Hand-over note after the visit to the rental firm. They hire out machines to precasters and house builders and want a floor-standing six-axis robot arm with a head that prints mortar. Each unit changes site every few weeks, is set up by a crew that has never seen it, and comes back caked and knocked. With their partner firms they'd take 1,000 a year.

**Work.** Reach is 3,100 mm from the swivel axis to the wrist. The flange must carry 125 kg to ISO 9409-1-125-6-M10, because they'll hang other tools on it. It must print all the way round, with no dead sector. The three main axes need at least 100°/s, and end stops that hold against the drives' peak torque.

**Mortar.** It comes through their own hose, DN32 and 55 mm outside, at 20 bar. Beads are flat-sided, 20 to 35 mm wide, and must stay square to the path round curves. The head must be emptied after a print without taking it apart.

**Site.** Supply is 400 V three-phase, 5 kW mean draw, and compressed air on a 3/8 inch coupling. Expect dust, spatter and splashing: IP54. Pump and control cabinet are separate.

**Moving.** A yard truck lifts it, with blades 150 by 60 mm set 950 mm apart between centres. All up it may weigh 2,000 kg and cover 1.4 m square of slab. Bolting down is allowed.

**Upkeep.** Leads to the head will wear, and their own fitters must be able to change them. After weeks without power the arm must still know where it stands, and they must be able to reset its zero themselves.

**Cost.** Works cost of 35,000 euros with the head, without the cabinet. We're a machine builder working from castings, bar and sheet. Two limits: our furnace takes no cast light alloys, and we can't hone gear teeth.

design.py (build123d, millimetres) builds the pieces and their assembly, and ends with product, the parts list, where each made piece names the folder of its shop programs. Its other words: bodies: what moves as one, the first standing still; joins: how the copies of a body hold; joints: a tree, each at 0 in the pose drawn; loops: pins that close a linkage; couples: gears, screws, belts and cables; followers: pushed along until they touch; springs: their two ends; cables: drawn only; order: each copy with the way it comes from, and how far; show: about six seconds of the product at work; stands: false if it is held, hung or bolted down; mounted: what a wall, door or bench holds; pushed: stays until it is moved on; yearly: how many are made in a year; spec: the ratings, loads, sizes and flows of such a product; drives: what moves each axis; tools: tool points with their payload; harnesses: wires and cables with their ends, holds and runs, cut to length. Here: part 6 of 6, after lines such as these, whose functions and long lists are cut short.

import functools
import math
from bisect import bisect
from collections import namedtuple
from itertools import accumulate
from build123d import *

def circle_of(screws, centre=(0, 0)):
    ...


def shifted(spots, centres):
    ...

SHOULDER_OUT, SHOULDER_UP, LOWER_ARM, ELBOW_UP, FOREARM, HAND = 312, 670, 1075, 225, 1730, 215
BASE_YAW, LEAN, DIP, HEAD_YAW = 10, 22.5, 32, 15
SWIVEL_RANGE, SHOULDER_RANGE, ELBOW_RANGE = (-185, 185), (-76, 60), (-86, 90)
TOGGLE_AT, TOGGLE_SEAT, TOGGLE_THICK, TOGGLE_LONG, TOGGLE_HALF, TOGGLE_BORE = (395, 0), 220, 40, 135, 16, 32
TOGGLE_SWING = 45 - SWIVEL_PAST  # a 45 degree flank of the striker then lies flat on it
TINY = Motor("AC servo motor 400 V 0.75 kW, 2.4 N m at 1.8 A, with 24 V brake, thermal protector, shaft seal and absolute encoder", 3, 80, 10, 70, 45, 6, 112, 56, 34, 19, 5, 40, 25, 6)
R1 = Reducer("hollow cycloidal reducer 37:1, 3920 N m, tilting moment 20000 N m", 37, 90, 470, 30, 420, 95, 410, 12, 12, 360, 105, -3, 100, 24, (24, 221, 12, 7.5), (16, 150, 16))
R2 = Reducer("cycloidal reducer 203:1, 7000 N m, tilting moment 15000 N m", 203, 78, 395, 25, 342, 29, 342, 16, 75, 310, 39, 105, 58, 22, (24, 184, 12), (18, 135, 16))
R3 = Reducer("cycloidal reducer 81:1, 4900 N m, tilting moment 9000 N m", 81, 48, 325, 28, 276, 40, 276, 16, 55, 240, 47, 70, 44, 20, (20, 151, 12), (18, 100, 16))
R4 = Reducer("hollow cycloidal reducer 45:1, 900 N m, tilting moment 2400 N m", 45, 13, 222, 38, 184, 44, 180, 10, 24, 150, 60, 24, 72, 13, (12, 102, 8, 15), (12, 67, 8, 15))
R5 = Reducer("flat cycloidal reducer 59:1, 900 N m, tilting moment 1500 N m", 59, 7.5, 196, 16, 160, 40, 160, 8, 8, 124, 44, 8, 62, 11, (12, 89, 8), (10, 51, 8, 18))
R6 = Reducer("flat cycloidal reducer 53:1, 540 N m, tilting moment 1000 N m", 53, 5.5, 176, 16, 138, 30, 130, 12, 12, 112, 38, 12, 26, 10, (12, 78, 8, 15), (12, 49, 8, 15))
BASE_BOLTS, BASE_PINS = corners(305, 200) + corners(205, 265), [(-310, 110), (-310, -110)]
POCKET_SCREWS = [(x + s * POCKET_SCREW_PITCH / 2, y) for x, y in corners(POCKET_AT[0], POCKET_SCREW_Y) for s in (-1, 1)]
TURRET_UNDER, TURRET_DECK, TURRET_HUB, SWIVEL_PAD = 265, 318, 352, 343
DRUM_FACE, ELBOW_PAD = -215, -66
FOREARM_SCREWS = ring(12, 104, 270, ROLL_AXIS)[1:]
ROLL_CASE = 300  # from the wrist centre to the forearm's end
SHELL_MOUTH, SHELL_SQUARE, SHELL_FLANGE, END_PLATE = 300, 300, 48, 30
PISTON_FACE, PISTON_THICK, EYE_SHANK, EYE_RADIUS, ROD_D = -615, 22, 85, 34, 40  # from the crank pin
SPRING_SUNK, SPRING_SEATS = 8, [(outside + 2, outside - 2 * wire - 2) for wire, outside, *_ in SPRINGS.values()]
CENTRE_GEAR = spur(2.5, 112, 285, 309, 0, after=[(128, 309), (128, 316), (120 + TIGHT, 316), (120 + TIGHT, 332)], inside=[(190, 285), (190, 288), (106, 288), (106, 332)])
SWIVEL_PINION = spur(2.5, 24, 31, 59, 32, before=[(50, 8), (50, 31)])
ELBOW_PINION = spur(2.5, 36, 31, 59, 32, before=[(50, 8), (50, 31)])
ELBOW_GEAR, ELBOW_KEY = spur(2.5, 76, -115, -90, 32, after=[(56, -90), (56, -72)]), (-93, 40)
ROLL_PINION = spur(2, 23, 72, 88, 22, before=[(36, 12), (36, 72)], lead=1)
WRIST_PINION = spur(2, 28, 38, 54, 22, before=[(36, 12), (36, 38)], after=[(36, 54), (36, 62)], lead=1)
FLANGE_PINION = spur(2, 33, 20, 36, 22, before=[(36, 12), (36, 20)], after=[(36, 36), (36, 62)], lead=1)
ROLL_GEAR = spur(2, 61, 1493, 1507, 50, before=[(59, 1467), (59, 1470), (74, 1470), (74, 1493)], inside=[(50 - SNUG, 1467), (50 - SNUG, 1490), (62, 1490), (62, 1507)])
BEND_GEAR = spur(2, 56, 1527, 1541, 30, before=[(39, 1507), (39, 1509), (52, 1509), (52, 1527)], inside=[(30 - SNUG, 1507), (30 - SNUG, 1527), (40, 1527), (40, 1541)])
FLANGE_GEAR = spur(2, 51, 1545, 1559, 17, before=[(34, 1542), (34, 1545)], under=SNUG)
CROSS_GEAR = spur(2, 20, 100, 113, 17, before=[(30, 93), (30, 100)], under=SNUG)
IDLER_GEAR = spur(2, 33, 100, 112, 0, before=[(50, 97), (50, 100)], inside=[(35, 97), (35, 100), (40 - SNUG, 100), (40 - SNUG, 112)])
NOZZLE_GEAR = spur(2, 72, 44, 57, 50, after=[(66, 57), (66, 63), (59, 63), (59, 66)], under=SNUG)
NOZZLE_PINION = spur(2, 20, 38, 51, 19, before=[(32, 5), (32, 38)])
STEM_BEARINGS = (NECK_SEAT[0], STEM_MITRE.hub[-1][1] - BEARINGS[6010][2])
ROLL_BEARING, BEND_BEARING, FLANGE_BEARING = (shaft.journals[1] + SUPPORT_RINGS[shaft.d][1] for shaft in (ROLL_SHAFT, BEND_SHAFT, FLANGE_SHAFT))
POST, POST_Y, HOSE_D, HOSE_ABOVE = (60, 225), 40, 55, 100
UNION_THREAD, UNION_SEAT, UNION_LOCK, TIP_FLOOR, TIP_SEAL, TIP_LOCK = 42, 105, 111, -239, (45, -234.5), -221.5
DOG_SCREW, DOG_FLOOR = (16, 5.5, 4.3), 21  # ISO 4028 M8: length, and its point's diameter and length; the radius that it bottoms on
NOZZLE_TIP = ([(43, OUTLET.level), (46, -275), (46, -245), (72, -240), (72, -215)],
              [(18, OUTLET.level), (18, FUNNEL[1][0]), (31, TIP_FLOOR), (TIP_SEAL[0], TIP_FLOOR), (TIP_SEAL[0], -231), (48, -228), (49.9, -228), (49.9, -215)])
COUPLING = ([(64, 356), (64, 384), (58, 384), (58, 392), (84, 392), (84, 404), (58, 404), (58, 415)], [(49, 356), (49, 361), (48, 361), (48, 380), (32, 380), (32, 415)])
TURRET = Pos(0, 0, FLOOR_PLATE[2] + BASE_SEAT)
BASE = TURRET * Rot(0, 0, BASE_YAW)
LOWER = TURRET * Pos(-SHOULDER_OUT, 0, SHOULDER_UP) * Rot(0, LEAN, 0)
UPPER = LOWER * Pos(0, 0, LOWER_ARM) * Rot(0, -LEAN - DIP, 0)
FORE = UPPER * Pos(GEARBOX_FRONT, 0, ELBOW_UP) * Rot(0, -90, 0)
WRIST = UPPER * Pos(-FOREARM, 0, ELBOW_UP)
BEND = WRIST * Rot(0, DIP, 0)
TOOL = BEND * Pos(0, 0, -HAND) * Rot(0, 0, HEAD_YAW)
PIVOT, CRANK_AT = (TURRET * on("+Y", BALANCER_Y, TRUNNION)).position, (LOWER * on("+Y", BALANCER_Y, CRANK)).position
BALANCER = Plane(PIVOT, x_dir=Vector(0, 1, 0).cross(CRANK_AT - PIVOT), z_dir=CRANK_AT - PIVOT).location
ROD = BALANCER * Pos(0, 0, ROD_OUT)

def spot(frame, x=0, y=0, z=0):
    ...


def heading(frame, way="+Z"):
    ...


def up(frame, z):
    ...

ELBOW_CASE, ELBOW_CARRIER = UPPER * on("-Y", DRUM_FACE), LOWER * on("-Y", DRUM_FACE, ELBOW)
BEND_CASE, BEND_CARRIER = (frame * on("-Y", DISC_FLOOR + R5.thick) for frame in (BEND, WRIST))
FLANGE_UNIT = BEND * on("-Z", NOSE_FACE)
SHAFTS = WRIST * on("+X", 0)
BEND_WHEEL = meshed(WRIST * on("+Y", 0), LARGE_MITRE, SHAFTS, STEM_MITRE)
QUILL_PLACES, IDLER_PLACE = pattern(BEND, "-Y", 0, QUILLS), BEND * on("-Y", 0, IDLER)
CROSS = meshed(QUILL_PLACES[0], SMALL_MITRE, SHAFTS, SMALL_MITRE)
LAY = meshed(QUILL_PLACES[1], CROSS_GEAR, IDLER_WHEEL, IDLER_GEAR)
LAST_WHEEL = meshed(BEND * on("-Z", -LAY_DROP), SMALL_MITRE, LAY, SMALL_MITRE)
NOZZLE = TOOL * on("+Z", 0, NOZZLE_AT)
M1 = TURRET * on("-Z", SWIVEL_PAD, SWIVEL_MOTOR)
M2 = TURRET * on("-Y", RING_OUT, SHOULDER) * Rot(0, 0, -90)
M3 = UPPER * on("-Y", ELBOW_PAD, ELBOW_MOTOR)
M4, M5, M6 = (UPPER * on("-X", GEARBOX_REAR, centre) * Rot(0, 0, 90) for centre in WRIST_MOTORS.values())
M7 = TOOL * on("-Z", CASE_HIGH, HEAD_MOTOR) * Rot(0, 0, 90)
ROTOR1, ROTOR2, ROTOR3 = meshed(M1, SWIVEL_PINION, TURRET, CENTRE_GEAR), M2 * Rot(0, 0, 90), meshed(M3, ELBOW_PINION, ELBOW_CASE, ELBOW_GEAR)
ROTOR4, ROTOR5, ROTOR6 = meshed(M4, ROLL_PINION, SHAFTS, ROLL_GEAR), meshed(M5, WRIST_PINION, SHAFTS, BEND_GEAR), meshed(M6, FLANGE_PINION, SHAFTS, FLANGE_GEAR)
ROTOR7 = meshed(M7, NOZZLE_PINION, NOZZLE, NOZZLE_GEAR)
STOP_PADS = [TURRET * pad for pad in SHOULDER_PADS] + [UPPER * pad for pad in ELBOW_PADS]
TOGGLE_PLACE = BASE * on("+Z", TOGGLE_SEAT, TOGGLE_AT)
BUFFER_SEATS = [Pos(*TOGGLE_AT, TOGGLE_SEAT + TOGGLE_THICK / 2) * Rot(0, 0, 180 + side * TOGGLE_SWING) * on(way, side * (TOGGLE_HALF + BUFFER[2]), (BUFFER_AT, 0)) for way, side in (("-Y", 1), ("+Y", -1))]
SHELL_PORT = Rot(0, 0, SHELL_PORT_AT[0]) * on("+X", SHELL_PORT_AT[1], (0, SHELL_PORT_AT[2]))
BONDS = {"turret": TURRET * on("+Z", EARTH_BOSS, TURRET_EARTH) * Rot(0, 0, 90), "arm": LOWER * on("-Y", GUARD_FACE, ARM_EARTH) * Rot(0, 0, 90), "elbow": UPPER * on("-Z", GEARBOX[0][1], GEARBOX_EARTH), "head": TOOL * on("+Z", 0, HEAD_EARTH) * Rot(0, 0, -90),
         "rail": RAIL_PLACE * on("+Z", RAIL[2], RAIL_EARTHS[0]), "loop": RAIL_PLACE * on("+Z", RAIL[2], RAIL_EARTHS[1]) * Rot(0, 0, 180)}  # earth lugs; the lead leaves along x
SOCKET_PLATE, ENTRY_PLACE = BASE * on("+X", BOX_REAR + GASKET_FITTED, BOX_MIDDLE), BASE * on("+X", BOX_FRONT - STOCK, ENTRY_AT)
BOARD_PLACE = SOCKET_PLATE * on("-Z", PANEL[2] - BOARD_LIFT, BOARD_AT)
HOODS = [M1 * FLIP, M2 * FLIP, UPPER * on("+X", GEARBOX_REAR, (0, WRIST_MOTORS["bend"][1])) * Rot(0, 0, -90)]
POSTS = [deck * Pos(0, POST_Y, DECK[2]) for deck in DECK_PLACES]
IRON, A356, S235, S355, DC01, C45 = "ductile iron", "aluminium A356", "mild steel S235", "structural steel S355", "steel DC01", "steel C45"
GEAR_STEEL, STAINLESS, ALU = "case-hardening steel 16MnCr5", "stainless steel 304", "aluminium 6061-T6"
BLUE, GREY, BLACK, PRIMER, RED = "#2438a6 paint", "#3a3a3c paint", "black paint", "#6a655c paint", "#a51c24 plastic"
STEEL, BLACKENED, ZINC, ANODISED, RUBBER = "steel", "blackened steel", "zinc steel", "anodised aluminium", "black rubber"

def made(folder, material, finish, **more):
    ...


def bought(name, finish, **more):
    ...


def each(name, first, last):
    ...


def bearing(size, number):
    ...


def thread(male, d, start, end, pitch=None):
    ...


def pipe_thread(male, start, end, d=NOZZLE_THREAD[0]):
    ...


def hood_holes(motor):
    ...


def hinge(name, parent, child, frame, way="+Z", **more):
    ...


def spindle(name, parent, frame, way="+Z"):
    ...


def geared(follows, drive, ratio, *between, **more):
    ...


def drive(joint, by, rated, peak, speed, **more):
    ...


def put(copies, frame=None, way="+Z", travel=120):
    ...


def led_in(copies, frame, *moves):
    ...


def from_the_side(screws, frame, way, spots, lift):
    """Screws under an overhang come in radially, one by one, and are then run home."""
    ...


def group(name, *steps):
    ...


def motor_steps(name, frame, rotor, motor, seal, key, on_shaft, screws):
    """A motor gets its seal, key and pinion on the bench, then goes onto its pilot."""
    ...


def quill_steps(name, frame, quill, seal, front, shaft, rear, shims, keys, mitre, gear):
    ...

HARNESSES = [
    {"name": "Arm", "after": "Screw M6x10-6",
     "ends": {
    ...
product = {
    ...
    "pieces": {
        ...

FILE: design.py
        "Dog screw M8x16": bought("set screw with dog point ISO 4028 M8x16, A2", "stainless steel", material="stainless steel", threads=[thread(True, 8, (0, 0, 0), (0, 0, DOG_SCREW[2] - DOG_SCREW[0]))]),
        "Set screw M6x10": bought("ISO4026 M6x10", "stainless steel"),
        "Nozzle gear": made("nozzle_gear", GEAR_STEEL, STEEL),
        "Nozzle lip seal": bought("shaft seal DIN 3760 50x68x8, with dust lip", RUBBER, material="rubber FKM"),
        "Nozzle motor housing": bought(TINY.name, BLACK, material="aluminium", grams=280 * TINY.kg, threads=hood_holes(TINY)),
        "Nozzle motor stator": bought(TINY.name, "copper", material="steel", grams=360 * TINY.kg),
        "Nozzle motor rotor": bought(TINY.name, STEEL, material="steel", grams=230 * TINY.kg, threads=[thread(False, TINY.end_screw, (0, 0, TINY.end), (0, 0, TINY.end - 30))]),
        "Nozzle motor brake": bought(TINY.name, STEEL, material="steel", grams=100 * TINY.kg),
        "Nozzle motor encoder": bought(TINY.name, RED, material="plastic", grams=20 * TINY.kg),
        "Nozzle motor bearing": bought(TINY.name, STEEL, material="steel"),
        "O-ring 74": bought("ORING 74x2", RUBBER, material="rubber NBR"),
        "Key 6x25": bought("parallel key DIN 6885 A 6x6x25", STEEL, material="steel"),
        "Nozzle pinion": made("nozzle_pinion", GEAR_STEEL, STEEL),
        "Screw M6x30": bought("ISO4762 M6x30", ZINC),
        "Rotary union rotor": bought("rotary union DN32 for mortar, 40 bar", "stainless steel", material="stainless steel",
                                     threads=[pipe_thread(False, 118, 137, UNION_THREAD), *[thread(False, 6, (0, side * 31, UNION_LOCK), (0, side * 21, UNION_LOCK)) for side in (-1, 1)]]),
        "Rotary union body": bought("rotary union DN32 for mortar, 40 bar", "stainless steel", material="stainless steel", threads=[pipe_thread(False, 240, 221)]),
        "Inlet pipe": made("inlet_pipe", STAINLESS, "stainless steel", threads=[pipe_thread(True, 225, 241), pipe_thread(True, 376, 360)]),
        "Hose coupling": bought("swaged mortar hose end DN32 with union nut, 40 bar", "stainless steel", material="stainless steel", threads=[pipe_thread(False, 361, 380)]),
        "Pipe gasket": bought("flat gasket 32x46x5", RUBBER, material="rubber EPDM"),
        "Union gasket": bought("flat gasket 32x40x5", RUBBER, material="rubber EPDM"),
        "O-ring 14": bought("ORING 14x2", RUBBER, material="rubber NBR"),
        "Pressure sensor": bought("flush pressure transmitter 0-40 bar, 24 V, 4-20 mA", RED, material="stainless steel", grams=260, threads=[thread(True, 12, (0, 0, 0), (0, 0, -10))]),
        "Head stay": made("head_stay", STAINLESS, "stainless steel"),
        "Button screw M6x16": bought("ISO7380 M6x16", ZINC),
        "Air valve": bought("purge air solenoid valve with filter, 24 V 3 W", "aluminium", material="aluminium", grams=650),
        "Air regulator": bought("air pressure regulator, set to 3 bar", BLACK, material="aluminium", grams=190),
        "Check valve": bought("flush poppet check valve M12 for 8 mm hose, 40 bar", "stainless steel", material="stainless steel", threads=[thread(True, 12, (0, 0, 0), (0, 0, -10))]),
        "Deck": made("deck", ALU, ANODISED),
        "Hose post": made("hose_post", "aluminium 6063-T6", ANODISED),
        "Hose support": bought("hinged hose support NW56 on a swivel foot", "black plastic", material="plastic", threads=[thread(True, 12, (0, 0, 0), (0, 0, -22))]),
        "Service rail": made("service_rail", "aluminium 6063-T6", "#ecebe0 paint"),
        **{f"Cable clip {bore}": bought(f"cable clip {bore} mm with M6 stud", "black plastic", material="plastic", threads=[thread(True, 6, (0, 0, 0), (0, 0, -stud))]) for bore, stud in ((14, 6), (18, 10), (28, 6), (32, 6), (38, 6))},
        "Hose union": bought("push-in hose union 14 mm with M6 stud", "black plastic", material="plastic", threads=[thread(True, 6, (0, 0, 0), (0, 0, -6))]),
        "Conduit holder": bought("split conduit clamp NW29 with a sealed swivel ring and a cable star", "black plastic", material="plastic"),
        "Screw M6x50": bought("ISO4762 M6x50", ZINC),
        **{f"Twin clamp {bore}": bought(f"split twin cable clamp {bore} and 14 mm, polypropylene", "#2a3a9c plastic", material="plastic") for bore in (32, 48)},
        "Swivel hood": made("swivel_hood", DC01, BLUE),
        "Button screw M6x10": bought("ISO7380 M6x10", ZINC),
        "Shoulder hood": made("shoulder_hood", DC01, BLUE),
        "Elbow hood": made("elbow_hood", DC01, BLUE),
        "Arm guard": made("arm_guard", DC01, BLUE),
        "Turret guard": made("turret_guard", DC01, BLUE),
    },
    "bodies": {
        "base": ["Floor plate-1", *each("Anchor", 1, 8), "Base plate-1", *each("Base dowel", 1, 2), "Base-1", *each("Screw M20x60", 1, 8), *each("Pocket foot", 1, 4), *each("Fork pocket", 1, 4),
            *each("Screw M16x60", 1, 8), "Socket plate-1", *each("Button screw M6x12", 1, 6), "Signal socket-1", "Power socket-1", *each("Screw M4x8", 1, 8),
            *each("Earth lock washer", 1, 2), "Earth bar-1", *each("Screw M6x12", 1, 2), "Panel gasket-1", "Toggle pin-1", "Cell holder-1", "Holder nut-1", *each("Tube mouth", 1, 2),
            "Air inlet-1", "Air inlet nut-1", *each("Standoff", 1, 4), "Battery board-1", *each("Screw M3x6", 1, 4), "Swivel reducer carrier-1", "O-ring 104-1", *each("Screw M16x50", 1, 16),
            "Cable tube-1", *each("Screw M6x20", 1, 4), "Entry frame-1", *each("Screw M6x25", 1, 4), *each("Swivel buffer", 1, 2), *each("Screw M8x45", 1, 4),
            "Narrow tip-1", "Wide tip-1", *each("Washer 12", 4, 5), *each("Screw M12x90", 1, 2)],
        "toggle": ["Stop toggle-1"],

        "turret": ["Swivel reducer case-1", *each("Swivel reducer bearing", 1, 2), "Swivel reducer seal-1", "O-ring 407-1", *each("Screw M12x50", 1, 24), "Bearing 6824 outer ring-1", "Turret-1",
            "Tube lip seal-1", "Main motor housing-1", "Main motor stator-1", "Main motor brake-1", "Main motor encoder-1", "Main motor bearing-1", "Main motor bearing-2", "O-ring 118-1",
            *each("Screw M12x35", 1, 4), "Grease nipple-1", "Grease plug-1", "Shoulder reducer carrier-1", "O-ring 104-2", *each("Screw M16x65", 1, 18), "Input lip seal-1", "Main motor housing-2",
            "Main motor stator-2", "Main motor brake-2", "Main motor encoder-2", "Main motor bearing-3", "Main motor bearing-4", "O-ring 118-2", *each("Screw M12x35", 5, 8), "Stop pad-1", "Stop pad-2",
            "Trunnion pin-1", *each("Screw M8x20", 1, 4), "Trunnion pin-2", *each("Screw M8x20", 5, 8), "Cable clip 32-1", "Cable clip 18-1", "Twin clamp 32-1", *each("Screw M6x50", 1, 4),
            "Clamp bracket-1", *each("Screw M6x12", 3, 4), "Conduit holder-1", "Cable clip 38-1",
            "Twin clamp 48-1", *each("Screw M6x50", 5, 6), "Swivel hood-1", "Button screw M6x10-1", *each("Button screw M6x10", 2, 3), "Shoulder hood-1", *each("Button screw M6x10", 4, 5),
            *each("Button screw M6x10", 6, 7), "Turret guard-1", *each("Button screw M6x12", 23, 24), "Striker-1", *each("Screw M12x45", 25, 27), *each("Grease nipple", 6, 7), "Earth lock washer-3", "Screw M6x10-1"],
        "swivel input": ["Swivel reducer input-1", "Centre gear-1", *each("Screw M8x25", 1, 6), "Bearing 6824 inner ring-1"],
        "swivel rotor": ["Main motor rotor-1", "Key 10x40-1", "Swivel pinion-1", "Washer 12-1", "Screw M12x30-1"],
        "lower arm": ["Shoulder reducer case-1", *each("Shoulder reducer bearing", 1, 2), "Shoulder reducer seal-1", "O-ring 339-1", *each("Screw M12x45", 1, 24), "Lower arm-1", *each("Window cover", 1, 2),
            *each("Button screw M6x12", 7, 14), "Grease nipple-2", *each("Grease plug", 2, 3), "Crank pin-1", *each("Screw M6x16", 1, 3), "Elbow reducer carrier-1", "O-ring 170-1",
            *each("Screw M16x70", 1, 18), *each("Twin clamp 48", 2, 5), *each("Screw M6x50", 7, 14), "Arm guard-1", *each("Button screw M6x12", 15, 22), "Sealing cap-1", "Grease nipple-8", "Earth lock washer-4", "Screw M6x10-2"],
        "shoulder rotor": ["Shoulder reducer input-1", "Main motor rotor-2", "Key 10x40-2"],
        "balancer": ["Balancer shell-1", "End plate-1", *each("Screw M16x55", 1, 4), "Rod bush-1", "Rod wiper-1", "Outer spring-1", "Middle spring-1", "Inner spring-1", "Needle bearing-1", "Needle bearing-2", "Grease plug-8"],
        "balancer rod": ["Spring plate-1", "Balancer rod-1", "Screw M20x45-1", "Rod stud-1", "Rod eye-1", "Needle bearing-3", "Needle bearing-4"],
        "upper arm": ["Elbow reducer case-1", *each("Elbow reducer bearing", 1, 2), "Elbow reducer seal-1", "O-ring 273-1", *each("Screw M12x50", 25, 44), "Elbow housing-1", *each("Grease nipple", 3, 4),
            "Grease plug-4", "Main motor housing-3", "Main motor stator-3", "Main motor brake-3", "Main motor encoder-3", "Main motor bearing-5", "Main motor bearing-6", "O-ring 118-3",
            *each("Screw M12x35", 9, 12), "Wrist motor housing-1", "Wrist motor stator-1", "Wrist motor brake-1", "Wrist motor encoder-1", "Wrist motor bearing-1", "Wrist motor bearing-2", "O-ring 99-1",
            *each("Screw M8x25", 7, 10), "Wrist motor housing-2", "Wrist motor stator-2", "Wrist motor brake-2", "Wrist motor encoder-2", "Wrist motor bearing-4", "O-ring 99-2",
            *each("Screw M8x25", 11, 14), "Wrist motor housing-3", "Wrist motor stator-3", "Wrist motor brake-3", "Wrist motor encoder-3", "O-ring 99-3", *each("Screw M8x25", 16, 19), "Forearm-1",
            *each("Screw M10x40", 1, 11), "Bearing 6010 outer ring-1", "Roll reducer case-1", *each("Roll reducer bearing", 1, 2), "Roll reducer seal-1", "O-ring 177-1", *each("Screw M8x55", 1, 12),
            *each("Deck", 1, 2), *each("Screw M8x30", 25, 32), *each("Hose post", 1, 2), *each("Screw M12x30", 4, 5), *each("Hose support", 1, 2), "Service rail-1", *each("Button screw M6x16", 5, 8),
            "Cable clip 28-1", *each("Cable clip 14", 1, 6), "Hose union-1", "Twin clamp 48-6", *each("Screw M6x50", 15, 16), "Elbow hood-1", *each("Button screw M6x10", 8, 13),
            *each("Earth lock washer", 7, 8), *each("Screw M6x10", 5, 6), *each("Stop pad", 3, 4), "Eyebolt-1", "Roll lip seal-1", "Grease nipple-9", "Grease plug-6", "Earth lock washer-5", "Screw M6x10-3"],
        "elbow input": ["Elbow reducer input-1", "Key 10x40-3", "Elbow gear-1", "Washer 12-2", "Screw M12x30-2"],
        "elbow rotor": ["Main motor rotor-3", "Key 10x40-4", "Elbow pinion-1", "Washer 12-3", "Screw M12x30-3"],
        "roll rotor": ["Wrist motor rotor-1", "Key 6x36-1", "Roll pinion-1", "Washer 8-1", "Screw M8x50-1"],
        "bend rotor": ["Wrist motor rotor-2", "Key 6x36-2", "Wrist pinion-1", "Washer 8-2", "Screw M8x25-15"],
        "bend motor bearing": ["Wrist motor bearing-3"],
        "flange rotor": ["Wrist motor rotor-3", "Key 6x36-3", "Flange pinion-1", "Washer 8-3", "Screw M8x25-20"],
        "flange motor front bearing": ["Wrist motor bearing-5"],
        "flange motor rear bearing": ["Wrist motor bearing-6"],
        "roll shaft": ["Roll shaft-1", "Roll gear-1", "Key 5x32-1", "Key 5x16-1", "Bearing 6010 inner ring-1", "Bearing 6206 outer ring-1", "Roll reducer input-1", "Support ring 50-1", "O-ring 50-1"],
        "bend shaft": ["Bend shaft-1", "Bend gear-1", "Key 5x16-2", "Key 5x16-3", "Bend steady-1", "Bearing 6206 inner ring-1", "Bearing 6203 outer ring-1", "Stem mitre gear-1", "Bearing 6010 inner ring-2",
            "Bearing 6010 inner ring-3", "Shim 50-1", "Stem spacer-1", "Nest bearing outer ring-1", "Bearing 6003 outer ring-1", "Support ring 30-1"],
        "flange shaft": ["Flange shaft-1", "Flange gear-1", "Key 5x14-1", "Key 5x14-2", "Flange steady-1", "Bearing 6203 inner ring-1", "Small mitre gear-1", "Nest bearing inner ring-1",
            "Nest spacer-1", "Bearing 6003 inner ring-1", *each("Support ring 17", 1, 2), *each("Shim", 1, 2), "Washer 6-3", "Button screw M6x16-9"],
        "wrist": ["Roll reducer carrier-1", "O-ring 104-3", *each("Screw M8x60", 1, 12), "Wrist body-1", "Neck sleeve-1", "Bearing 6010 outer ring-2", "Bend reducer carrier-1", "O-ring 114-1",
            *each("Screw M8x60", 13, 22), "Bearing 6010 outer ring-3", "Shim 63-1", "Bearing 16010 outer ring-1", "Cheek lip seal-1", *each("Dowel 8x24", 1, 4)],
        "nest cage": ["Nest bearing cage-1"],
        "hand": ["Bend reducer case-1", *each("Bend reducer bearing", 1, 2), "Bend reducer seal-1", "O-ring 157-1", *each("Screw M8x30", 1, 12), "Bend housing-1", "Disc gasket-1", "Disc cover-1",
            *each("Screw M5x16", 1, 8), "Grease nipple-5", *each("Quill", 1, 2), *each("O-ring 53", 1, 2), *each("Bearing 6203 outer ring", 2, 5),
            *each("Screw M6x18", 1, 12), "Bearing 16010 inner ring-1", "Idler stud-1", "Bearing 6203 inner ring-6", "Washer 6-1", "Button screw M6x12-25", "Cheek gasket-1", "Cheek cover-1",
            *each("Screw M5x16", 9, 18), "Grease plug-5", "Flange reducer case-1", *each("Flange reducer bearing", 1, 2), "Flange reducer seal-1", "O-ring 127-1", *each("Screw M8x30", 13, 24)],
        "bend input": ["Bend reducer input-1", "Key 5x16-4", "Shim 30-1", "Large mitre gear-1"],
        "cross shaft": ["Cross shaft-1", *each("Bearing 6203 inner ring", 2, 3), "Key 5x14-3", "Key 5x14-4", "Small mitre gear-2", "Cross gear-1", *each("Shim", 3, 4)],
        "lay shaft": ["Cross shaft-2", *each("Bearing 6203 inner ring", 4, 5), "Key 5x14-5", "Key 5x14-6", "Small mitre gear-3", "Cross gear-2", *each("Shim", 5, 6)],
        "idler": ["Bearing 6203 outer ring-6", "Idler gear-1"],
        "flange": ["Flange reducer carrier-1", "Tool flange-1", *each("Screw M8x25", 21, 32), "Head beam-1", *each("Screw M10x30", 1, 6), "Tool dowel-1", "Head case-1", *each("Screw M8x35", 1, 4),
            "Bearing 16010 outer ring-2", "Bearing 6010 outer ring-4", "Nozzle motor housing-1", "Nozzle motor stator-1", "Nozzle motor brake-1", "Nozzle motor encoder-1", "Nozzle motor bearing-1",
            "Nozzle motor bearing-2", "O-ring 74-1", *each("Screw M6x20", 5, 8), "Rotary union body-1", "Inlet pipe-1", "Hose coupling-1", *each("Pipe gasket", 1, 2), "O-ring 14-1",
            "Pressure sensor-1", "Head stay-1", *each("Button screw M6x16", 1, 4), "Air valve-1", *each("Screw M6x30", 2, 3), *each("Cable clip 14", 7, 10), "Case gasket-1", "Grease plug-7", *each("Head side", 1, 2), *each("Button screw M6x16", 10, 19),
            "Centring ring-1", *each("Dowel 8x24", 5, 6), *each("Nozzle lip seal", 1, 2), "O-ring 14-2", "Check valve-1", "Air regulator-1", *each("Screw M6x50", 17, 18), "Grease nipple-10", "Earth lock washer-6", "Screw M6x10-4"],
        "flange input": ["Flange reducer input-1", "Key 5x14-7", "Shim-7", "Small mitre gear-4"],
        "nozzle": ["Nozzle pipe-1", "Nozzle tip-1", "Key 5x16-5", "Nozzle gear-1", "Bearing 16010 inner ring-2", "Bearing 6010 inner ring-4", "Rotary union rotor-1", "Union gasket-1",
            "O-ring 42-1", *each("Dog screw M8x16", 1, 2), *each("Set screw M6x10", 1, 2)],
        "nozzle rotor": ["Nozzle motor rotor-1", "Key 6x25-1", "Nozzle pinion-1", "Washer 6-2", "Screw M6x30-1"],
    },
    # The blackened cap screws are of class 12.9
    # All screws take thread-locker, which also seals those that open into a grease chamber, and the forearm's root takes flange sealant; neither is listed
    "joins": [
        ["Floor plate-1", "Base plate-1", "weld"],  # MAG fillets
        *[[f"Pocket foot-{k}", f"Fork pocket-{k}", "weld"] for k in (1, 2, 3, 4)],
        ["Bend steady-1", "Bend shaft-1", "glue"], ["Flange steady-1", "Flange shaft-1", "glue"],  # retaining compound
        # Dowels are m6, standoffs self-clinching and lip seals oversize; all are drawn at the size of their holes
        *[[pin, "Base plate-1", "press"] for pin in [*each("Base dowel", 1, 2)]], *[[standoff, "Socket plate-1", "press"] for standoff in [*each("Standoff", 1, 4)]],
        *[[pin, "Wrist body-1", "press"] for pin in each("Dowel 8x24", 1, 4)], *[[pin, "Head beam-1", "press"] for pin in each("Dowel 8x24", 5, 6)],
        *[[*pair, "press"] for pair in (
            ("Toggle pin-1", "Base-1"), ("Tube mouth-1", "Cable tube-1"), ("Tube mouth-2", "Cable tube-1"), ("Sealing cap-1", "Lower arm-1"), ("Rod wiper-1", "Rod bush-1"),
            ("Roll lip seal-1", "Forearm-1"), ("Centring ring-1", "Head beam-1"), ("Nozzle lip seal-1", "Head case-1"), ("Nozzle lip seal-2", "Head beam-1"), ("Cheek lip seal-1", "Wrist body-1"),
            ("Bearing 6824 inner ring-1", "Centre gear-1"), ("Bearing 6824 outer ring-1", "Turret-1"), ("Tube lip seal-1", "Turret-1"), ("Input lip seal-1", "Turret-1"),
            ("Rod bush-1", "End plate-1"), ("Needle bearing-1", "Balancer shell-1"), ("Needle bearing-2", "Balancer shell-1"), ("Needle bearing-3", "Rod eye-1"), ("Needle bearing-4", "Rod eye-1"),
            ("Bearing 6010 inner ring-1", "Roll shaft-1"), ("Bearing 6010 outer ring-1", "Forearm-1"), ("Roll gear-1", "Roll shaft-1"), ("Bearing 6206 inner ring-1", "Bend shaft-1"),
            ("Bend gear-1", "Bend shaft-1"), ("Bearing 6203 inner ring-1", "Flange shaft-1"), ("Bearing 6003 inner ring-1", "Flange shaft-1"), ("Flange gear-1", "Flange shaft-1"),
            ("Stem mitre gear-1", "Bend shaft-1"), ("Bearing 6010 inner ring-2", "Stem mitre gear-1"), ("Bearing 6010 inner ring-3", "Stem mitre gear-1"), ("Small mitre gear-1", "Flange shaft-1"),
            ("Nest bearing inner ring-1", "Flange shaft-1"), ("Nest bearing outer ring-1", "Stem mitre gear-1"), ("Large mitre gear-1", "Bend reducer input-1"), ("Small mitre gear-4", "Flange reducer input-1"),
            ("Bearing 6203 inner ring-2", "Cross shaft-1"), ("Bearing 6203 inner ring-3", "Cross shaft-1"), ("Small mitre gear-2", "Cross shaft-1"), ("Cross gear-1", "Cross shaft-1"),
            ("Bearing 6203 inner ring-4", "Cross shaft-2"), ("Bearing 6203 inner ring-5", "Cross shaft-2"), ("Small mitre gear-3", "Cross shaft-2"), ("Cross gear-2", "Cross shaft-2"),
            ("Idler stud-1", "Bend housing-1"), ("Bearing 16010 outer ring-1", "Wrist body-1"), ("Bearing 6203 outer ring-6", "Idler gear-1"), ("Tool dowel-1", "Head beam-1"),
            ("Bearing 6010 inner ring-4", "Nozzle pipe-1"), ("Bearing 16010 inner ring-2", "Nozzle pipe-1"), ("Bearing 16010 outer ring-2", "Head beam-1"), ("Nozzle gear-1", "Nozzle pipe-1"))],
    ],
    "joints": [
        # Ranges of the dressed arm; bare, roll and flange turn 360 each way. Each axis has its whole range alone. The controller also keeps the head off the forearm,
        # and roll and flange from their ends at the same time, which the loops to the head don't reach; those limits aren't listed
        hinge("swivel", "base", "turret", up(TURRET, TURRET_UNDER), range=[BASE_YAW + end for end in SWIVEL_RANGE]),
        hinge("toggle", "base", "toggle", up(TOGGLE_PLACE, TOGGLE_THICK / 2), range=[-TOGGLE_SWING, TOGGLE_SWING]),
        hinge("shoulder", "turret", "lower arm", LOWER, "+Y", range=[end - LEAN for end in SHOULDER_RANGE]),
        hinge("elbow", "lower arm", "upper arm", UPPER * Pos(0, DRUM_FACE, 0), "+Y", range=[LEAN + DIP + end for end in ELBOW_RANGE]),
        hinge("roll", "upper arm", "wrist", up(SHAFTS, ROLL_CASE), range=[-210, 210]),
        hinge("bend", "wrist", "hand", WRIST, "+Y", range=[90 - DIP - 125, 90 - DIP + 125], after={"flange": 90 - HEAD_YAW}),  # the head is turned aside first
        hinge("flange", "hand", "flange", FLANGE_UNIT, range=[HEAD_YAW - 210, HEAD_YAW + 210], after={"bend": 90 - DIP}),  # the head clears the forearm with the wrist straight
        spindle("nozzle", "flange", NOZZLE), spindle("nozzle rotor", "flange", M7, "-Z"),
        hinge("balancer", "turret", "balancer", BALANCER, "+Y"),
        {"name": "balancer rod", "type": "slide", "on": "balancer", "moves": "balancer rod", "at": spot(BALANCER, z=SHELL_MOUTH), "axis": heading(BALANCER)},
        spindle("swivel input", "turret", up(TURRET, CENTRE_GEAR.end)), spindle("swivel rotor", "turret", M1, "-Z"),
        spindle("shoulder rotor", "turret", M2, "-Z"),
        spindle("elbow input", "upper arm", ELBOW_CASE, "-Z"), spindle("elbow rotor", "upper arm", M3, "-Z"),
        spindle("roll shaft", "upper arm", up(SHAFTS, ROLL_BEARING)), spindle("roll rotor", "upper arm", M4, "-Z"),
        spindle("bend input", "wrist", BEND_CARRIER, "-Z"), spindle("bend shaft", "wrist", up(SHAFTS, STEM_BEARINGS[1])),
        spindle("bend motor bearing", "upper arm", M5, "-Z"), spindle("bend rotor", "bend motor bearing", M5, "-Z"),
        spindle("flange input", "hand", FLANGE_UNIT), spindle("lay shaft", "hand", up(LAY, 60)), spindle("idler", "hand", up(IDLER_PLACE, IDLER_GEAR.start)), spindle("cross shaft", "hand", up(CROSS, 60)),
        spindle("nest cage", "wrist", up(SHAFTS, 45)), spindle("flange shaft", "nest cage", up(SHAFTS, 45)),
        spindle("flange motor front bearing", "upper arm", M6, "-Z"), spindle("flange motor rear bearing", "flange motor front bearing", M6, "-Z"), spindle("flange rotor", "flange motor rear bearing", M6, "-Z"),
    ],
    "followers": [{"joint": "toggle", "between": ["Stop toggle-1", "Striker-1"], "pushed": True}],
    "loops": [{"between": ["balancer rod", "lower arm"], "at": list(CRANK_AT), "axis": [0, 1, 0]}],
    "springs": [{"copy": copy, "from": ["balancer rod", spot(ROD, z=PISTON_FACE)], "to": ["balancer", spot(BALANCER, z=SHELL_MOUTH + SPRING_SUNK)]} for copy in ("Outer spring-1", "Middle spring-1", "Inner spring-1")],
    "couples": [
        geared("swivel input", "swivel", R1.ratio, "Swivel reducer input-1", "Swivel reducer carrier-1", unit=True), geared("swivel rotor", "swivel input", -CENTRE_GEAR.teeth / SWIVEL_PINION.teeth, "Swivel pinion-1", "Centre gear-1"),
        geared("shoulder rotor", "shoulder", -R2.ratio, "Shoulder reducer input-1", "Shoulder reducer case-1", unit=True),
        geared("elbow input", "elbow", -R3.ratio, "Elbow reducer input-1", "Elbow reducer carrier-1", unit=True), geared("elbow rotor", "elbow input", -ELBOW_GEAR.teeth / ELBOW_PINION.teeth, "Elbow pinion-1", "Elbow gear-1"),
        geared("roll shaft", "roll", -R4.ratio, "Roll reducer input-1", "Roll reducer carrier-1", unit=True), geared("roll rotor", "roll shaft", -ROLL_GEAR.teeth / ROLL_PINION.teeth, "Roll pinion-1", "Roll gear-1"),
        geared("bend input", "bend", R5.ratio, "Bend reducer input-1", "Bend reducer case-1", unit=True), geared("bend shaft", "bend input", -1, "Stem mitre gear-1", "Large mitre gear-1"),
        *[geared(share, source, -BEND_GEAR.teeth / WRIST_PINION.teeth, "Wrist pinion-1", "Bend gear-1") for share, source in (("bend motor bearing", "roll"), ("bend rotor", "bend shaft"))],
        geared("flange input", "flange", -R6.ratio, "Flange reducer input-1", "Flange reducer carrier-1", unit=True), geared("lay shaft", "flange input", -1, "Small mitre gear-3", "Small mitre gear-4"),
        geared("idler", "lay shaft", -CROSS_GEAR.teeth / IDLER_GEAR.teeth, "Idler gear-1", "Cross gear-2"), geared("cross shaft", "idler", -IDLER_GEAR.teeth / CROSS_GEAR.teeth, "Cross gear-1", "Idler gear-1"),
        geared("nest cage", "bend", 1, "Small mitre gear-1", "Small mitre gear-2"), geared("flange shaft", "cross shaft", -1, "Small mitre gear-1", "Small mitre gear-2"),
        *[geared(share, source, -FLANGE_GEAR.teeth / FLANGE_PINION.teeth, "Flange pinion-1", "Flange gear-1") for share, source in (("flange motor front bearing", "roll"), ("flange motor rear bearing", "nest cage"), ("flange rotor", "flange shaft"))],
        geared("nozzle rotor", "nozzle", -NOZZLE_GEAR.teeth / NOZZLE_PINION.teeth, "Nozzle pinion-1", "Nozzle gear-1"),
    ],
    # Rated: the motor's torque times the ratio and an efficiency of 0.8 to 0.85 (the nozzle's spur pair 0.95), or the reducer's rating if that is less.
    "drives": [
        drive("swivel", ["Main motor housing-1", "Main motor rotor-1"], 3900, 9800, 130),
        drive("shoulder", ["Main motor housing-2", "Main motor rotor-2"], 6000, 15000, 115),
        drive("elbow", ["Main motor housing-3", "Main motor rotor-3"], 4900, 12000, 125),
        drive("roll", ["Wrist motor housing-1", "Wrist motor rotor-1"], 890, 2200, 180),
        drive("bend", ["Wrist motor housing-2", "Wrist motor rotor-2"], 890, 2200, 180, **{"with": "roll"}),
        drive("flange", ["Wrist motor housing-3", "Wrist motor rotor-3"], 530, 1300, 260, **{"with": "bend"}),  # it turns with the roll too
        drive("nozzle", ["Nozzle motor housing-1", "Nozzle motor rotor-1"], 8, 24, 720),
    ],
    "tools": [{"on": "Tool flange-1", "at": spot(TOOL), "payload_kg": 125}],
    # The mortar hose, from the head through both supports and away overhead to the cell's mast; its slack hangs there and isn't drawn
    "cables": [{"d": HOSE_D, "finish": "#66779a rubber", "through": [
        ["flange", spot(NOZZLE, z=COUPLING[0][-1][1]), [0, 0, 1]],
        *[["upper arm", spot(post, z=POST[1] + HOSE_ABOVE), heading(UPPER, "+X")] for post in reversed(POSTS)],
        ["upper arm", spot(UPPER, -40, POST_Y, 490), [1, 0, 0.15]], ["upper arm", spot(UPPER, 360, POST_Y, 505), [0.6, 0, 0.8]]]}],
    "harnesses": HARNESSES,
    "order": [
        put(["Floor plate-1"]), put(["Base plate-1"], BASE), put([*each("Anchor", 1, 8), *each("Base dowel", 1, 2)], BASE),
        put(["Narrow tip-1", "Wide tip-1"], BASE), put(each("Washer 12", 4, 5), BASE), put(each("Screw M12x90", 1, 2), BASE),
        group("axis 1",
              put(["Turret-1"]), put(["Tube lip seal-1"], BASE), put(["Striker-1"], BASE, "-Z"), put(each("Screw M12x45", 25, 27), BASE, "-Z"),
              group("base", put(["Base-1"]), put(["Stop toggle-1"], BASE), put(["Toggle pin-1"], BASE), put(each("Swivel buffer", 1, 2), BASE),
                    *[put(each("Screw M8x45", 2 * k + 1, 2 * k + 2), BASE * seat, "-Z", 60) for k, seat in enumerate(BUFFER_SEATS)]),
              group("reducer 1", put(["Swivel reducer case-1", "Swivel reducer carrier-1", "Swivel reducer input-1", *each("Swivel reducer bearing", 1, 2), "Swivel reducer seal-1"]), put(["O-ring 407-1"], BASE), put(["O-ring 104-1"], BASE, "-Z"), put(["Centre gear-1"], BASE), put([*each("Screw M8x25", 1, 6)], BASE), put(["Bearing 6824 inner ring-1", "Bearing 6824 outer ring-1"], BASE)),
              put(["@reducer 1"], BASE, "-Z"), put([*each("Screw M12x50", 1, 24)], BASE, "-Z"), put(["@base"], BASE, "-Z"), put([*each("Screw M16x50", 1, 16)], BASE, "-Z", 200),
              group("cable tube", put(["Cable tube-1"]), put(["Tube mouth-1"], BASE, "-Z"), put(["Tube mouth-2"], BASE)), put(["@cable tube"], BASE, "-Z", 380), put([*each("Screw M6x20", 1, 4)], BASE, "-Z", 200)),
        put(["@axis 1"], BASE), *from_the_side([*each("Screw M20x60", 1, 8)], BASE, "+Z", BASE_BOLTS, 80),
        *[step for k in (1, 2, 3, 4) for step in (group(f"pocket {k}", put([f"Pocket foot-{k}"]), put([f"Fork pocket-{k}"], BASE)), put([f"@pocket {k}"], BASE, "+Y" if k < 3 else "-Y", 200))],
        *from_the_side([*each("Screw M16x60", 1, 8)], BASE, "+Z", POCKET_SCREWS, 170),
        group("lower arm",
              put(["Lower arm-1"]), group("reducer 2", put(["Shoulder reducer case-1", "Shoulder reducer carrier-1", "Shoulder reducer input-1", *each("Shoulder reducer bearing", 1, 2), "Shoulder reducer seal-1"]), put(["O-ring 339-1"], LOWER, "-Y"), put(["O-ring 104-2"], LOWER, "+Y")), put(["@reducer 2"], LOWER, "+Y", 200), put([*each("Screw M12x45", 1, 24)], LOWER, "+Y"),
              put([*each("Window cover", 1, 2)], LOWER, "+Y"), put([*each("Button screw M6x12", 7, 14)], LOWER, "+Y"), put(["Grease nipple-2", "Sealing cap-1", *each("Grease plug", 2, 3), *each("Twin clamp 48", 2, 5)], LOWER, "-Y"), put([*each("Screw M6x50", 7, 14)], LOWER, "-Y")),
        put(["Grease nipple-1", "Grease plug-1", "Twin clamp 32-1", "Twin clamp 48-1"], TURRET), put(each("Screw M6x50", 3, 6), TURRET), put(["Cable clip 32-1", "Clamp bracket-1"], TURRET, "+X", 40),
        put([*each("Screw M6x12", 3, 4), "Cable clip 38-1"], TURRET, "+X", 40), put(["Conduit holder-1"], TURRET, "-Y", 40), put(each("Screw M6x50", 1, 2), TURRET, "-Y", 70),
        *[put([pad], place, travel=40) for pad, place in zip(each("Stop pad", 1, 2), STOP_PADS)],
        put(["@lower arm"], LOWER, "-Y", 400), put([*each("Screw M16x65", 1, 18)], LOWER, "+Y", 200), put(["Input lip seal-1"], LOWER, "+Y"),
        *motor_steps("motor 1", M1, ROTOR1, ["Main motor housing-1", "Main motor stator-1", "Main motor rotor-1", "Main motor brake-1", "Main motor encoder-1", "Main motor bearing-1", "Main motor bearing-2"], ["O-ring 118-1"], ["Key 10x40-1"], ["Swivel pinion-1", "Washer 12-1", "Screw M12x30-1"], [*each("Screw M12x35", 1, 4)]),
        *motor_steps("motor 2", M2, ROTOR2, ["Main motor housing-2", "Main motor stator-2", "Main motor rotor-2", "Main motor brake-2", "Main motor encoder-2", "Main motor bearing-3", "Main motor bearing-4"], ["O-ring 118-2"], ["Key 10x40-2"], [], [*each("Screw M12x35", 5, 8)]),
        put(["Shoulder hood-1"], HOODS[1], travel=330), put([*each("Button screw M6x10", 4, 5)], HOODS[1], "+Y", 30), put([*each("Button screw M6x10", 6, 7)], HOODS[1], "-Y", 30),
        put(["Swivel hood-1"], HOODS[0], travel=330), put(["Button screw M6x10-1", "Cable clip 18-1"], HOODS[0], "+Y", 30), put([*each("Button screw M6x10", 2, 3)], HOODS[0], "-Y", 30),
        group("balancer",
              put(["Balancer shell-1"]), put(["Needle bearing-1"], BALANCER, "+Y"), put(["Needle bearing-2"], BALANCER, "-Y"),
              group("plunger", put(["Spring plate-1"]), put(["Balancer rod-1"], ROD), put(["Screw M20x45-1"], ROD, "-Z")), put(["@plunger"], ROD, travel=500),
              put(["Outer spring-1"], ROD, travel=560), put(["Middle spring-1"], ROD, travel=560), put(["Inner spring-1"], ROD, travel=560),
              group("end plate", put(["End plate-1"]), put(["Rod bush-1"], ROD), put(["Rod wiper-1"], ROD)), put(["@end plate"], ROD, travel=200), put([*each("Screw M16x55", 1, 4)], ROD), put(["Rod stud-1"], ROD), put(["Grease plug-8"], BALANCER * SHELL_PORT),
              group("eye", put(["Rod eye-1"]), put(["Needle bearing-3"], ROD, "+Y"), put(["Needle bearing-4"], ROD, "-Y")), put(["@eye"], ROD)),
        put(["@balancer"], ROD, "-Z", 700), put(["Trunnion pin-1", "Crank pin-1"], LOWER, "-Y", 200), put(["Trunnion pin-2"], LOWER, "+Y"), put([*each("Screw M8x20", 1, 4), *each("Screw M6x16", 1, 3), "Grease nipple-6", "Grease nipple-8"], LOWER, "-Y"), put([*each("Screw M8x20", 5, 8), "Grease nipple-7"], LOWER, "+Y"),
        group("elbow",
              put(["Elbow housing-1"]), put(["Eyebolt-1"], UPPER), *[put([pad], place, travel=40) for pad, place in zip(each("Stop pad", 3, 4), STOP_PADS[2:])],
              group("reducer 3", put(["Elbow reducer case-1", "Elbow reducer carrier-1", "Elbow reducer input-1", *each("Elbow reducer bearing", 1, 2), "Elbow reducer seal-1"]), put(["O-ring 273-1"], UPPER, "+Y"), put(["O-ring 170-1"], UPPER, "-Y"), put(["Key 10x40-3"], ELBOW_CASE, "+X", 40), put(["Elbow gear-1"], UPPER, "+Y"), put(["Washer 12-2"], UPPER, "+Y"), put(["Screw M12x30-2"], UPPER, "+Y")),
              put(["@reducer 3"], UPPER, "-Y", 160), put([*each("Screw M12x50", 25, 44)], UPPER, "-Y"), put([*each("Grease nipple", 3, 4), "Grease plug-4"], UPPER, "+Y"), put(["Cable clip 28-1"], UPPER, "-Z", 300)),
        group("forearm",
              put(["Wrist body-1"]), put(each("Dowel 8x24", 1, 2), WRIST, "+X"),
              group("inner shafts",
                    put(["Bend shaft-1"]), put(["Key 5x16-2"], SHAFTS, "+X", 30), put(["Stem mitre gear-1"], SHAFTS, "-Z"),
                    *[put(copies, SHAFTS, travel=1500) for copies in (["Shim 50-1"], bearing(6010, 2), ["Stem spacer-1"], bearing(6010, 3))],
                    group("inner bar", put(["Flange shaft-1"]), put(["Support ring 17-1"], SHAFTS, "-Z"), put(bearing(6003, 1), SHAFTS, "-Z"), put(["Nest spacer-1"], SHAFTS, "-Z"), put(["Nest bearing inner ring-1", "Nest bearing cage-1", "Nest bearing outer ring-1"], SHAFTS, "-Z"), put(["Shim-1"], SHAFTS, "-Z"), put(["Key 5x14-1"], SHAFTS, "+X", 30), put(["Small mitre gear-1"], SHAFTS, "-Z"), put(["Flange steady-1"], SHAFTS, travel=820)),
                    put(["@inner bar"], SHAFTS, "-Z", 1560)),
              put(["@inner shafts"], SHAFTS, travel=260), put(["Shim 63-1"], SHAFTS, travel=1500), put(["Neck sleeve-1"], SHAFTS, travel=1500),
              group("reducer 4", put(["Roll reducer case-1", "Roll reducer carrier-1", "Roll reducer input-1", *each("Roll reducer bearing", 1, 2), "Roll reducer seal-1"]), put(["O-ring 177-1", "O-ring 50-1"], SHAFTS), put(["O-ring 104-3"], SHAFTS, "-Z")), put(["@reducer 4"], SHAFTS, travel=1350), *from_the_side([*each("Screw M8x60", 1, 12)], WRIST, "-X", circle_of(R4.carrier_screws), 70),
              put(["Bend steady-1"], SHAFTS, travel=820), group("outer shaft", put(["Roll shaft-1"]), put(["Key 5x32-1"], SHAFTS, "+X", 30)), put(["@outer shaft"], SHAFTS, travel=1300),
              group("tube", put(["Forearm-1"]), put(["Roll lip seal-1"], FORE), put(["Grease nipple-9"], FORE, "+Y"), put(["Grease plug-6"], FORE, "-Y")), put(["@tube"], SHAFTS, travel=1300), put([*each("Screw M8x55", 1, 12)], SHAFTS, "-Z"),
              put(["Support ring 50-1"], SHAFTS), put(["Bearing 6010 inner ring-1", "Bearing 6010 outer ring-1"], SHAFTS), led_in(["Key 5x16-1"], SHAFTS, ("+X", 6), ("+Z", 100)), put(["Roll gear-1"], SHAFTS),
              put(["Support ring 30-1"], SHAFTS), put(["Bearing 6206 inner ring-1", "Bearing 6206 outer ring-1"], SHAFTS), put(["Key 5x16-3"], SHAFTS, "+X", 60), put(["Bend gear-1"], SHAFTS),
              put(["Support ring 17-2"], SHAFTS), put(["Bearing 6203 inner ring-1", "Bearing 6203 outer ring-1"], SHAFTS), put(["Shim-2"], SHAFTS), put(["Key 5x14-2"], SHAFTS, "+X", 60), put(["Flange gear-1"], SHAFTS),
              put(["Washer 6-3"], SHAFTS), put(["Button screw M6x16-9"], SHAFTS),
              put(bearing(16010, 1), BEND, "-Y"), put(["Cheek lip seal-1"], BEND, "-Y"), put(["Bend housing-1"], BEND, "-Z", 220), put(each("Dowel 8x24", 3, 4), WRIST, "+Y"),
              group("reducer 5", put(["Bend reducer case-1", "Bend reducer carrier-1", "Bend reducer input-1", *each("Bend reducer bearing", 1, 2), "Bend reducer seal-1"]), put(["O-ring 157-1", "O-ring 114-1"], BEND, "-Y"), put(["Shim 30-1"], BEND, "-Y"), led_in(["Key 5x16-4"], BEND_WHEEL, ("+X", 6), ("-Z", 60)), put(["Large mitre gear-1"], BEND, "-Y")),
              put(["@reducer 5"], BEND, "+Y"), put([*each("Screw M8x30", 1, 12), *each("Screw M8x60", 13, 22)], BEND, "+Y"), put(["Disc gasket-1"], BEND, "+Y"), put(["Disc cover-1"], BEND, "+Y"), put([*each("Screw M5x16", 1, 8), "Grease nipple-5"], BEND, "+Y"),
              *quill_steps("cross quill", CROSS, ["Quill-1"], ["O-ring 53-1"], bearing(6203, 2), ["Cross shaft-1"], bearing(6203, 3), each("Shim", 3, 4), ["Key 5x14-3", "Key 5x14-4"], ["Small mitre gear-2"], ["Cross gear-1"]),
              *quill_steps("lay quill", LAY, ["Quill-2"], ["O-ring 53-2"], bearing(6203, 4), ["Cross shaft-2"], bearing(6203, 5), each("Shim", 5, 6), ["Key 5x14-5", "Key 5x14-6"], ["Small mitre gear-3"], ["Cross gear-2"]),
              put(["Idler stud-1"], BEND, "-Y"), put(each("Screw M6x18", 1, 12), BEND, "-Y"), group("idler", put(["Idler gear-1"]), put(bearing(6203, 6), BEND, "-Y")), put(["@idler"], BEND, "-Y"),
              put(["Washer 6-1"], BEND, "-Y"), put(["Button screw M6x12-25"], BEND, "-Y"), put(["Cheek gasket-1"], BEND, "-Y"), put(["Cheek cover-1"], BEND, "-Y"), put([*each("Screw M5x16", 9, 18), "Grease plug-5"], BEND, "-Y"),
              group("reducer 6", put(["Flange reducer case-1", "Flange reducer carrier-1", "Flange reducer input-1", *each("Flange reducer bearing", 1, 2), "Flange reducer seal-1"]), put(["O-ring 127-1", "Shim-7"], BEND), put(["Key 5x14-7"], LAST_WHEEL, "+X", 30), put(["Small mitre gear-4"], BEND)),
              put(["@reducer 6"], BEND, "-Z"), put([*each("Screw M8x30", 13, 24)], BEND, "-Z"), put(["Tool flange-1"], BEND, "-Z"), put([*each("Screw M8x25", 21, 32)], BEND, "-Z")),
        group("upper arm",
              put(["@elbow"]), put(["@forearm"], UPPER, "-X"), *from_the_side([*each("Screw M10x40", 1, 11)], UPPER, "-X", shifted(FOREARM_SCREWS, [(0, -ELBOW_UP)]), 50), put(["Twin clamp 48-6"], UPPER, "-X"), put([*each("Screw M6x50", 15, 16)], UPPER, "-X")),
        put(["@upper arm"], UPPER, "+Y", 300), put([*each("Screw M16x70", 1, 18)], UPPER, "-Y"),
        *motor_steps("motor 3", M3, ROTOR3, ["Main motor housing-3", "Main motor stator-3", "Main motor rotor-3", "Main motor brake-3", "Main motor encoder-3", "Main motor bearing-5", "Main motor bearing-6"], ["O-ring 118-3"], ["Key 10x40-4"], ["Elbow pinion-1", "Washer 12-3", "Screw M12x30-3"], [*each("Screw M12x35", 9, 12)]),
        *motor_steps("motor 4", M4, ROTOR4, ["Wrist motor housing-1", "Wrist motor stator-1", "Wrist motor rotor-1", "Wrist motor brake-1", "Wrist motor encoder-1", "Wrist motor bearing-1", "Wrist motor bearing-2"], ["O-ring 99-1"], ["Key 6x36-1"], ["Roll pinion-1", "Washer 8-1", "Screw M8x50-1"], [*each("Screw M8x25", 7, 10)]),
        *motor_steps("motor 5", M5, ROTOR5, ["Wrist motor housing-2", "Wrist motor stator-2", "Wrist motor rotor-2", "Wrist motor brake-2", "Wrist motor encoder-2", "Wrist motor bearing-3", "Wrist motor bearing-4"], ["O-ring 99-2"], ["Key 6x36-2"], ["Wrist pinion-1", "Washer 8-2", "Screw M8x25-15"], [*each("Screw M8x25", 11, 14)]),
        *motor_steps("motor 6", M6, ROTOR6, ["Wrist motor housing-3", "Wrist motor stator-3", "Wrist motor rotor-3", "Wrist motor brake-3", "Wrist motor encoder-3", "Wrist motor bearing-5", "Wrist motor bearing-6"], ["O-ring 99-3"], ["Key 6x36-3"], ["Flange pinion-1", "Washer 8-3", "Screw M8x25-20"], [*each("Screw M8x25", 16, 19)]),

        *[step for k, screw in enumerate([*each("Screw M12x30", 4, 5)], 1) for step in (
            group(f"post {k}", put([f"Deck-{k}"]), put([f"Hose post-{k}"], UPPER), put([screw], UPPER, "-Z")), put([f"@post {k}"], UPPER))],
        put([*each("Screw M8x30", 25, 32)], UPPER), put([*each("Hose support", 1, 2)], UPPER), put(["Service rail-1"], UPPER), put([*each("Button screw M6x16", 5, 8), *each("Cable clip 14", 5, 6), "Hose union-1"], UPPER),
        led_in(each("Cable clip 14", 1, 4), UPPER, ("+Z", 8), ("+Y", 70)),
        group("head",
              put(["Head beam-1"]), put(["Tool dowel-1", "Centring ring-1", "Nozzle lip seal-2", *each("Dowel 8x24", 5, 6), *each("Cable clip 14", 7, 10)], TOOL),
              group("spindle", put(["Nozzle pipe-1"]), put(bearing(16010, 2), TOOL, "-Z", 260), put(["Key 5x16-5"], NOZZLE, "+X", 30), put(["Nozzle gear-1"], TOOL), put(bearing(6010, 4), TOOL)),
              put(["@spindle"], TOOL, travel=260), put(["Case gasket-1"], TOOL, travel=150), put(["Head case-1"], TOOL, travel=150), put(["Nozzle lip seal-1", "Air regulator-1", "Grease plug-7"], TOOL), put(each("Screw M6x50", 17, 18), TOOL), put(["Grease nipple-10"], TOOL, "+Y"),
              put(["O-ring 42-1"], TOOL, "-Z"), put([*each("Screw M8x35", 1, 4), "Nozzle tip-1"], TOOL, "-Z"),
              put(["Dog screw M8x16-1", "Head side-2"], TOOL, "+Y"), put(["Dog screw M8x16-2", "Head side-1"], TOOL, "-Y"), put(each("Button screw M6x16", 10, 14), TOOL, "-Y"), put(each("Button screw M6x16", 15, 19), TOOL, "+Y"),
              *motor_steps("motor 7", M7, ROTOR7, ["Nozzle motor housing-1", "Nozzle motor stator-1", "Nozzle motor rotor-1", "Nozzle motor brake-1", "Nozzle motor encoder-1", "Nozzle motor bearing-1", "Nozzle motor bearing-2"], ["O-ring 74-1"], ["Key 6x25-1"], ["Nozzle pinion-1", "Washer 6-2", "Screw M6x30-1"], [*each("Screw M6x20", 5, 8)]),
              put(["Union gasket-1"], TOOL), put(["Rotary union rotor-1", "Rotary union body-1"], TOOL), put(["Set screw M6x10-1"], TOOL, "+Y", 20), put(["Set screw M6x10-2"], TOOL, "-Y", 20),
              put(["Pipe gasket-1"], TOOL), put(["Inlet pipe-1"], TOOL), put(["Head stay-1"], TOOL, travel=150), put([*each("Button screw M6x16", 1, 4)], TOOL, travel=300),
              put(["Pipe gasket-2"], TOOL), put(["Hose coupling-1"], TOOL), put(["O-ring 14-2"], TOOL, "+Y"), put(["Check valve-1"], TOOL, "+Y"), put(["O-ring 14-1"], TOOL, "-X"), put(["Pressure sensor-1", "Air valve-1"], TOOL, "-X"), put([*each("Screw M6x30", 2, 3)], TOOL, "-X")),
        put(["@head"], TOOL, "-Z", 60), put([*each("Screw M10x30", 1, 6)], TOOL, "-Z"),
        put(each("Earth lock washer", 1, 2), BASE, "+X", 200), put(["Earth bar-1"], BASE, "+X", 200), put(each("Screw M6x12", 1, 2), BASE, "+X", 200),
        *[put([copy], bond, travel=24) for k, bond in enumerate(BONDS.values(), 1) for copy in (f"Earth lock washer-{k + 2}", f"Screw M6x10-{k}")],
        put(["Elbow hood-1"], UPPER, travel=220), put(each("Button screw M6x10", 8, 10), HOODS[2], "+Y", 30), put(each("Button screw M6x10", 11, 13), HOODS[2], "-Y", 30),
        put(["Arm guard-1", "Turret guard-1"], LOWER, "-Y"), put(each("Button screw M6x12", 15, 24), LOWER, "-Y"),
        # Harness and hose now hang out of the open connector box: the entry frame is closed round both and screwed in, and the socket plate shuts the box last
        put(["Entry frame-1"], BASE, "+X", 200), put(each("Screw M6x25", 1, 4), BASE, "+X", 200), put(["Panel gasket-1"], SOCKET_PLATE),
        group("socket plate",
              put(["Socket plate-1"]), put([*each("Standoff", 1, 4), "Signal socket-1", "Power socket-1", "Air inlet-1", "Cell holder-1"], SOCKET_PLATE), put([*each("Screw M4x8", 1, 8)], SOCKET_PLATE), put(["Air inlet nut-1", "Holder nut-1"], SOCKET_PLATE, "-Z"), put(["Battery board-1"], BOARD_PLACE), put([*each("Screw M3x6", 1, 4)], BOARD_PLACE)),
        put(["@socket plate"], SOCKET_PLATE), put([*each("Button screw M6x12", 1, 6)], SOCKET_PLATE),
    ],
    "show": [
        {"move": {"swivel": 55, "flange": 55, "nozzle": 200}, "seconds": 1.8, "steady": True},
        {"move": {"shoulder": -30, "elbow": 27.5, "bend": 2.5}, "seconds": 1},
        {"move": {"swivel": -15, "flange": -15, "nozzle": 0}, "seconds": 1.8, "steady": True},
        {"move": {"shoulder": -70, "elbow": 88, "roll": 30, "bend": -10}, "seconds": 1.4},
        {"move": {"swivel": 0, "shoulder": 0, "elbow": 0, "roll": 0, "bend": 0, "flange": 0}, "seconds": 1.5},
    ],
    "stands": False,
    "mounted": ["Floor plate-1", *each("Anchor", 1, 8)],
    # The arm's 1,115 kg, plus estimates for the two plates (505 kg), fork pockets (50 kg), spare tips (2 kg), and head, rail and posts (42 kg). watts: the mean draw.
    # ip: gear chambers, motors and plugs are sealed; base and balancer drain through open holes
    "spec": {"grams": 1714000, "volts": 400, "watts": 5000, "ip": 54, "mates": [["Tool flange-1", "PCD 125"]],
             "flows": [{"of": "mortar", "bar": 20, "in": spot(NOZZLE, z=COUPLING[0][-1][1] - 5), "out": spot(NOZZLE, z=NOZZLE_TIP[0][0][1] + 5), "bore": 24}]},
}
